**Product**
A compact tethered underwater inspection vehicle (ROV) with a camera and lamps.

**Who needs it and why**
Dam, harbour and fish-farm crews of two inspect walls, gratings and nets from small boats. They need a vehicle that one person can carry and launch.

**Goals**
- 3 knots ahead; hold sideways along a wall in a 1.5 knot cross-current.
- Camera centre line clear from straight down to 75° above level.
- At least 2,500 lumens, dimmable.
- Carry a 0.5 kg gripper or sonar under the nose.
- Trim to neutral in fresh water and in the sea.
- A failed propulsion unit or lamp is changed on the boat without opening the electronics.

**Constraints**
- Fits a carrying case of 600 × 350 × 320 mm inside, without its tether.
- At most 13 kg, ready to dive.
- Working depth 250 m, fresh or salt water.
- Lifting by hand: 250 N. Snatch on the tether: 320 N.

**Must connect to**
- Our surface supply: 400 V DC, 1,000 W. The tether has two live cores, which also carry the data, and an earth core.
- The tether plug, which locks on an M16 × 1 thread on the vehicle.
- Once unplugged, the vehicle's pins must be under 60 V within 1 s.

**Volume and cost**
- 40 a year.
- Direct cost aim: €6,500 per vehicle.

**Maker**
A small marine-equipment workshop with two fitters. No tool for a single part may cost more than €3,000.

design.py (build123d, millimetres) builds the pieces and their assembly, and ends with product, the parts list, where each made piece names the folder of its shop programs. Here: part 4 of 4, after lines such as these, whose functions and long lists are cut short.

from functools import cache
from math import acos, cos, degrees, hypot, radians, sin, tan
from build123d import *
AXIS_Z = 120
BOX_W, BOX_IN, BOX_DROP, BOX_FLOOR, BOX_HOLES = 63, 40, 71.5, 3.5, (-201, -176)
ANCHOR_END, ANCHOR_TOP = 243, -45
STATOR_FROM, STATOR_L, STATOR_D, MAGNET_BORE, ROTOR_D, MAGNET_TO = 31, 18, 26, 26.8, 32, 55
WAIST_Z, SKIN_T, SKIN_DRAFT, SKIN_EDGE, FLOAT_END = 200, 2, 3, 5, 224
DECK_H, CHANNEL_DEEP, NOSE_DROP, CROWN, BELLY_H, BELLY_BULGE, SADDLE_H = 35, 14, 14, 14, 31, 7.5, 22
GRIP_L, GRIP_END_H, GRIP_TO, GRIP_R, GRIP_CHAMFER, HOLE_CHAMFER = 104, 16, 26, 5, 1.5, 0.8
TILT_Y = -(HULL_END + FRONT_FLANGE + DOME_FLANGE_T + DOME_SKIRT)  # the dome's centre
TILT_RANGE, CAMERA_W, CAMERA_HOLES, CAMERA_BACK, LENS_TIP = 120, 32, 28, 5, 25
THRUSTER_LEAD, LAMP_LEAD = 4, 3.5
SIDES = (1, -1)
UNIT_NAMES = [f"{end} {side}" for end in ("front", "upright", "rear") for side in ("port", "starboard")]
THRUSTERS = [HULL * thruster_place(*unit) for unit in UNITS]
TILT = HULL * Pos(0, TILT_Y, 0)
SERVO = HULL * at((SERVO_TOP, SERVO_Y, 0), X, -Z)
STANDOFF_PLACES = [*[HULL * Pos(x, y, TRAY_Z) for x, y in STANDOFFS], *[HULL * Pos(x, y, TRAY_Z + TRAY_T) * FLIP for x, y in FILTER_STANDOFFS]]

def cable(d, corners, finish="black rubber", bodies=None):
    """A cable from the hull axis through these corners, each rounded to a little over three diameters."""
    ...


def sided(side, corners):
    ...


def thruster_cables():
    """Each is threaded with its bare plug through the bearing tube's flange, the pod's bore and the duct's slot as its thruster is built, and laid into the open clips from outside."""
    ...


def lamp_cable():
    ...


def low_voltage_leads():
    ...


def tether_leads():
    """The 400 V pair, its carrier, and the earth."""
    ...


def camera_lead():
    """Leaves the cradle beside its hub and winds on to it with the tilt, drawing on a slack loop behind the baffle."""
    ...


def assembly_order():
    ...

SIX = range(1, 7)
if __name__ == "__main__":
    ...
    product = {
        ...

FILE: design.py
        # Nose, tail and collar screws, float bolts, cap nuts and the rear draw nut go in with threadlocker, and the other wet screws with a jointing paste, which are not listed as joins
        "joins": [
            *[[f"Sleeve bearing-{2 * n - k}", f"Bearing tube-{n}", "press"] for n in SIX for k in (0, 1)],
            *[[f"Stator-{n}", f"Bearing tube-{n}", "glue"] for n in SIX],
            *[[f"Rotor shaft-{n}", f"Rotor bell-{n}", "press"] for n in SIX],
            *[[f"Magnet ring-{n}", f"Rotor bell-{n}", "glue"] for n in SIX],
            *[[f"Thrust washer-{2 * n - k}", f"{name}-{n}", "glue"] for n in SIX for k, name in enumerate(("Rotor bell", "Shaft collar"))],  # so that it turns with the rotor
            *[[f"Motor controller-{n}", "Driver rack-1", "glue"] for n in SIX],  # by thermal adhesive tape
            *[[f"{end}-{n}", f"Lower tube-{n}", "glue"] for end in ("Tube plug", "Tail cap") for n in (1, 2)],
            *[["Rear frame-1", f"Lower tube-{n}", "clamp"] for n in (1, 2)],
            *[[f"{half} core-1", f"{half} skin-1", "glue"] for half in ("Upper", "Lower")],
            *[[f"Standoff-{n + 1}", "Tray-1", "press"] for n in range(len(STANDOFF_PLACES))],
            ["Earth post-1", "Tray-1", "press"],  # self-clinching like the standoffs, and drawn without its head
            ["Earth plug-1", "Earth tab-1", "press"],
            # The inserts are knurled and melted in, and drawn as plain pressed rings
            *[[f"Skid insert-{n + 1}", ("Centre" if n % 2 == 0 else "Front" if n < 4 else "Rear") + " frame-1", "press"] for n in range(8)],
            *[[f"Clamp insert-{n}", "Rear frame-1", "press"] for n in SIX],
            *[[f"Float insert-{n}", "Centre frame-1", "press"] for n in (1, 2)],
            ["Tab insert-1", "Front frame-1", "press"],
            ["Servo gear-1", "Servo output-1", "press"],  # the spline is drawn smooth
        ],
        "joints": [
            *[{"name": name, "type": "hinge", "on": "frame", "moves": f"{name} rotor", "at": list((place * Pos(0, 0, STATOR_FROM)).position), "axis": list(Plane(place).z_dir)} for name, place in zip(UNIT_NAMES, THRUSTERS)],
            {"name": "tilt", "type": "hinge", "on": "frame", "moves": "camera", "at": list(TILT.position), "axis": [1, 0, 0], "range": [-TILT_RANGE, TILT_RANGE]},
            {"name": "servo", "type": "hinge", "on": "frame", "moves": "servo horn", "at": list(SERVO.position), "axis": [1, 0, 0]},
        ],
        "couples": [{"follows": "servo", "drive": "tilt", "ratio": -1, "between": ["Servo gear-1", "Camera gear-1"]}],
        "drives": [
            *[{"joint": name, "by": [f"Stator-{n}", f"Magnet ring-{n}"], "rated": 0.2, "peak": 0.27, "speed": 5400 * 6} for n, name in zip(SIX, UNIT_NAMES)],
            {"joint": "tilt", "by": ["Servo case-1", "Servo output-1"], "rated": 0.2, "peak": 0.33, "speed": 300},
        ],
        "tools": [{"on": "Camera-1", "at": [0, TILT_Y - LENS_TIP, AXIS_Z], "payload_kg": 0},
                  {"on": "Front frame-1", "at": [0, BOX_HOLES[0], AXIS_Z - BOX_DROP], "payload_kg": 0.5}],
        # Supply rails
        #   400 V DC, 3 A: from the surface case through the tether socket to the filter board, and through its two chokes to both converters; the modem takes its carrier ahead of the chokes.
        #     The case's switch, fuse and insulation monitor cut this rail and with it every drive; the control board also stops the thrusters a second after data is lost.
        #     The tether's earth core has a screw of its own in the rear cap and in the heat bed, which is wedged on the tube's bare bore; a lead goes on from the bed to a tab on the tray, and the front cap's lead plugs on there.
        #     Two strings of 300 k on the filter board drain its 470 nF and the converters' 2 uF, so that the inlet's pins are under 60 V within 0.7 s.
        #   24 V, 20 A (25 A peak), port and starboard: each from its converter to a 30 A plug on a power board, which feeds three motor controllers through 10 A fuses and 13 A plugs
        #     (5.5 A rated a motor, and 7.5 A at the controller's limit).
        #     The converters can't take current back, so a chopper on each power board switches a 1.5 ohm brake resistor on the heat bed across its rail at 26.5 V:
        #     it takes 470 W, where three rotors return 385 W at most and hold 7.7 J in all.
        #   24 V, 3 A: from the port power board by its signal lead to the control board, for the lamps and for these rails:
        #     5 V, 2 A for the computer, which hands it on to servo, modem and camera; 3.3 V for the microcontroller, inertial unit and depth sensor;
        #     15 V, 1 A for the auxiliary socket, through a 2 A resettable fuse, and off until the pilot turns it on.
        # Loads and sensors
        #   Six stators: a three-core lead each, along the hull to a plug on the rear cap, and from its socket to a sensorless controller; no brakes or encoders.
        #   Tilt servo with its own potentiometer: the computer's pulse socket. Camera: USB to the computer. Computer: serial to the control board, Ethernet to the modem.
        #   Two lamps: a four-core lead each, through a gland and a plug on the rear cap to its dimmable 1.05 A step-down driver on the control board, which reads the lamp's thermistor and cuts it at 70 C.
        #   Depth and temperature sensor: I2C to the control board. Auxiliary socket: RS485, gripper pulse and 15 V from the control board.
        # Inside the hull the leads end at their sockets, and the plugs on them are not drawn
        "cables": [
            *[cable(THRUSTER_LEAD, sided(s, corners), "#4a2420 plastic") for corners in thruster_cables() for s in SIDES],
            *[cable(LAMP_LEAD, sided(s, lamp_cable())) for s in SIDES],
            *low_voltage_leads(),
            *tether_leads(),
            camera_lead(),
        ],
        "order": assembly_order(),
        "show": [
            {"light": True, "move": {"upright port": 720, "upright starboard": -720, "tilt": 90}, "seconds": 1.5},
            {"move": {"front port": -1080, "front starboard": 1080, "rear port": 1080, "rear starboard": -1080, "tilt": -70}, "seconds": 2},
            {"move": {"front port": -1800, "front starboard": 360, "rear port": 1800, "rear starboard": -360, "tilt": 30}, "seconds": 1.5},
            {"move": {"upright port": 0, "upright starboard": 0, "tilt": 0}, "seconds": 1},
        ],
        "spec": {
            "size": [293, 521, 273], "grams": 10800, "volts": 400, "watts": 1000, "ip": 68, "mates": [["Tether socket-1", "M16x1"]],
            "loads": [{"on": "Handle-1", "newtons": 250, "way": [0, 0, 1], "at": [0, 0, WAIST_Z + DECK_H + GRIP_TO]},
                      {"on": "Rear frame-1", "newtons": 320, "way": [0, 1, 0], "at": [0, ANCHOR_END - 8, AXIS_Z - 59]}],
        },
    }
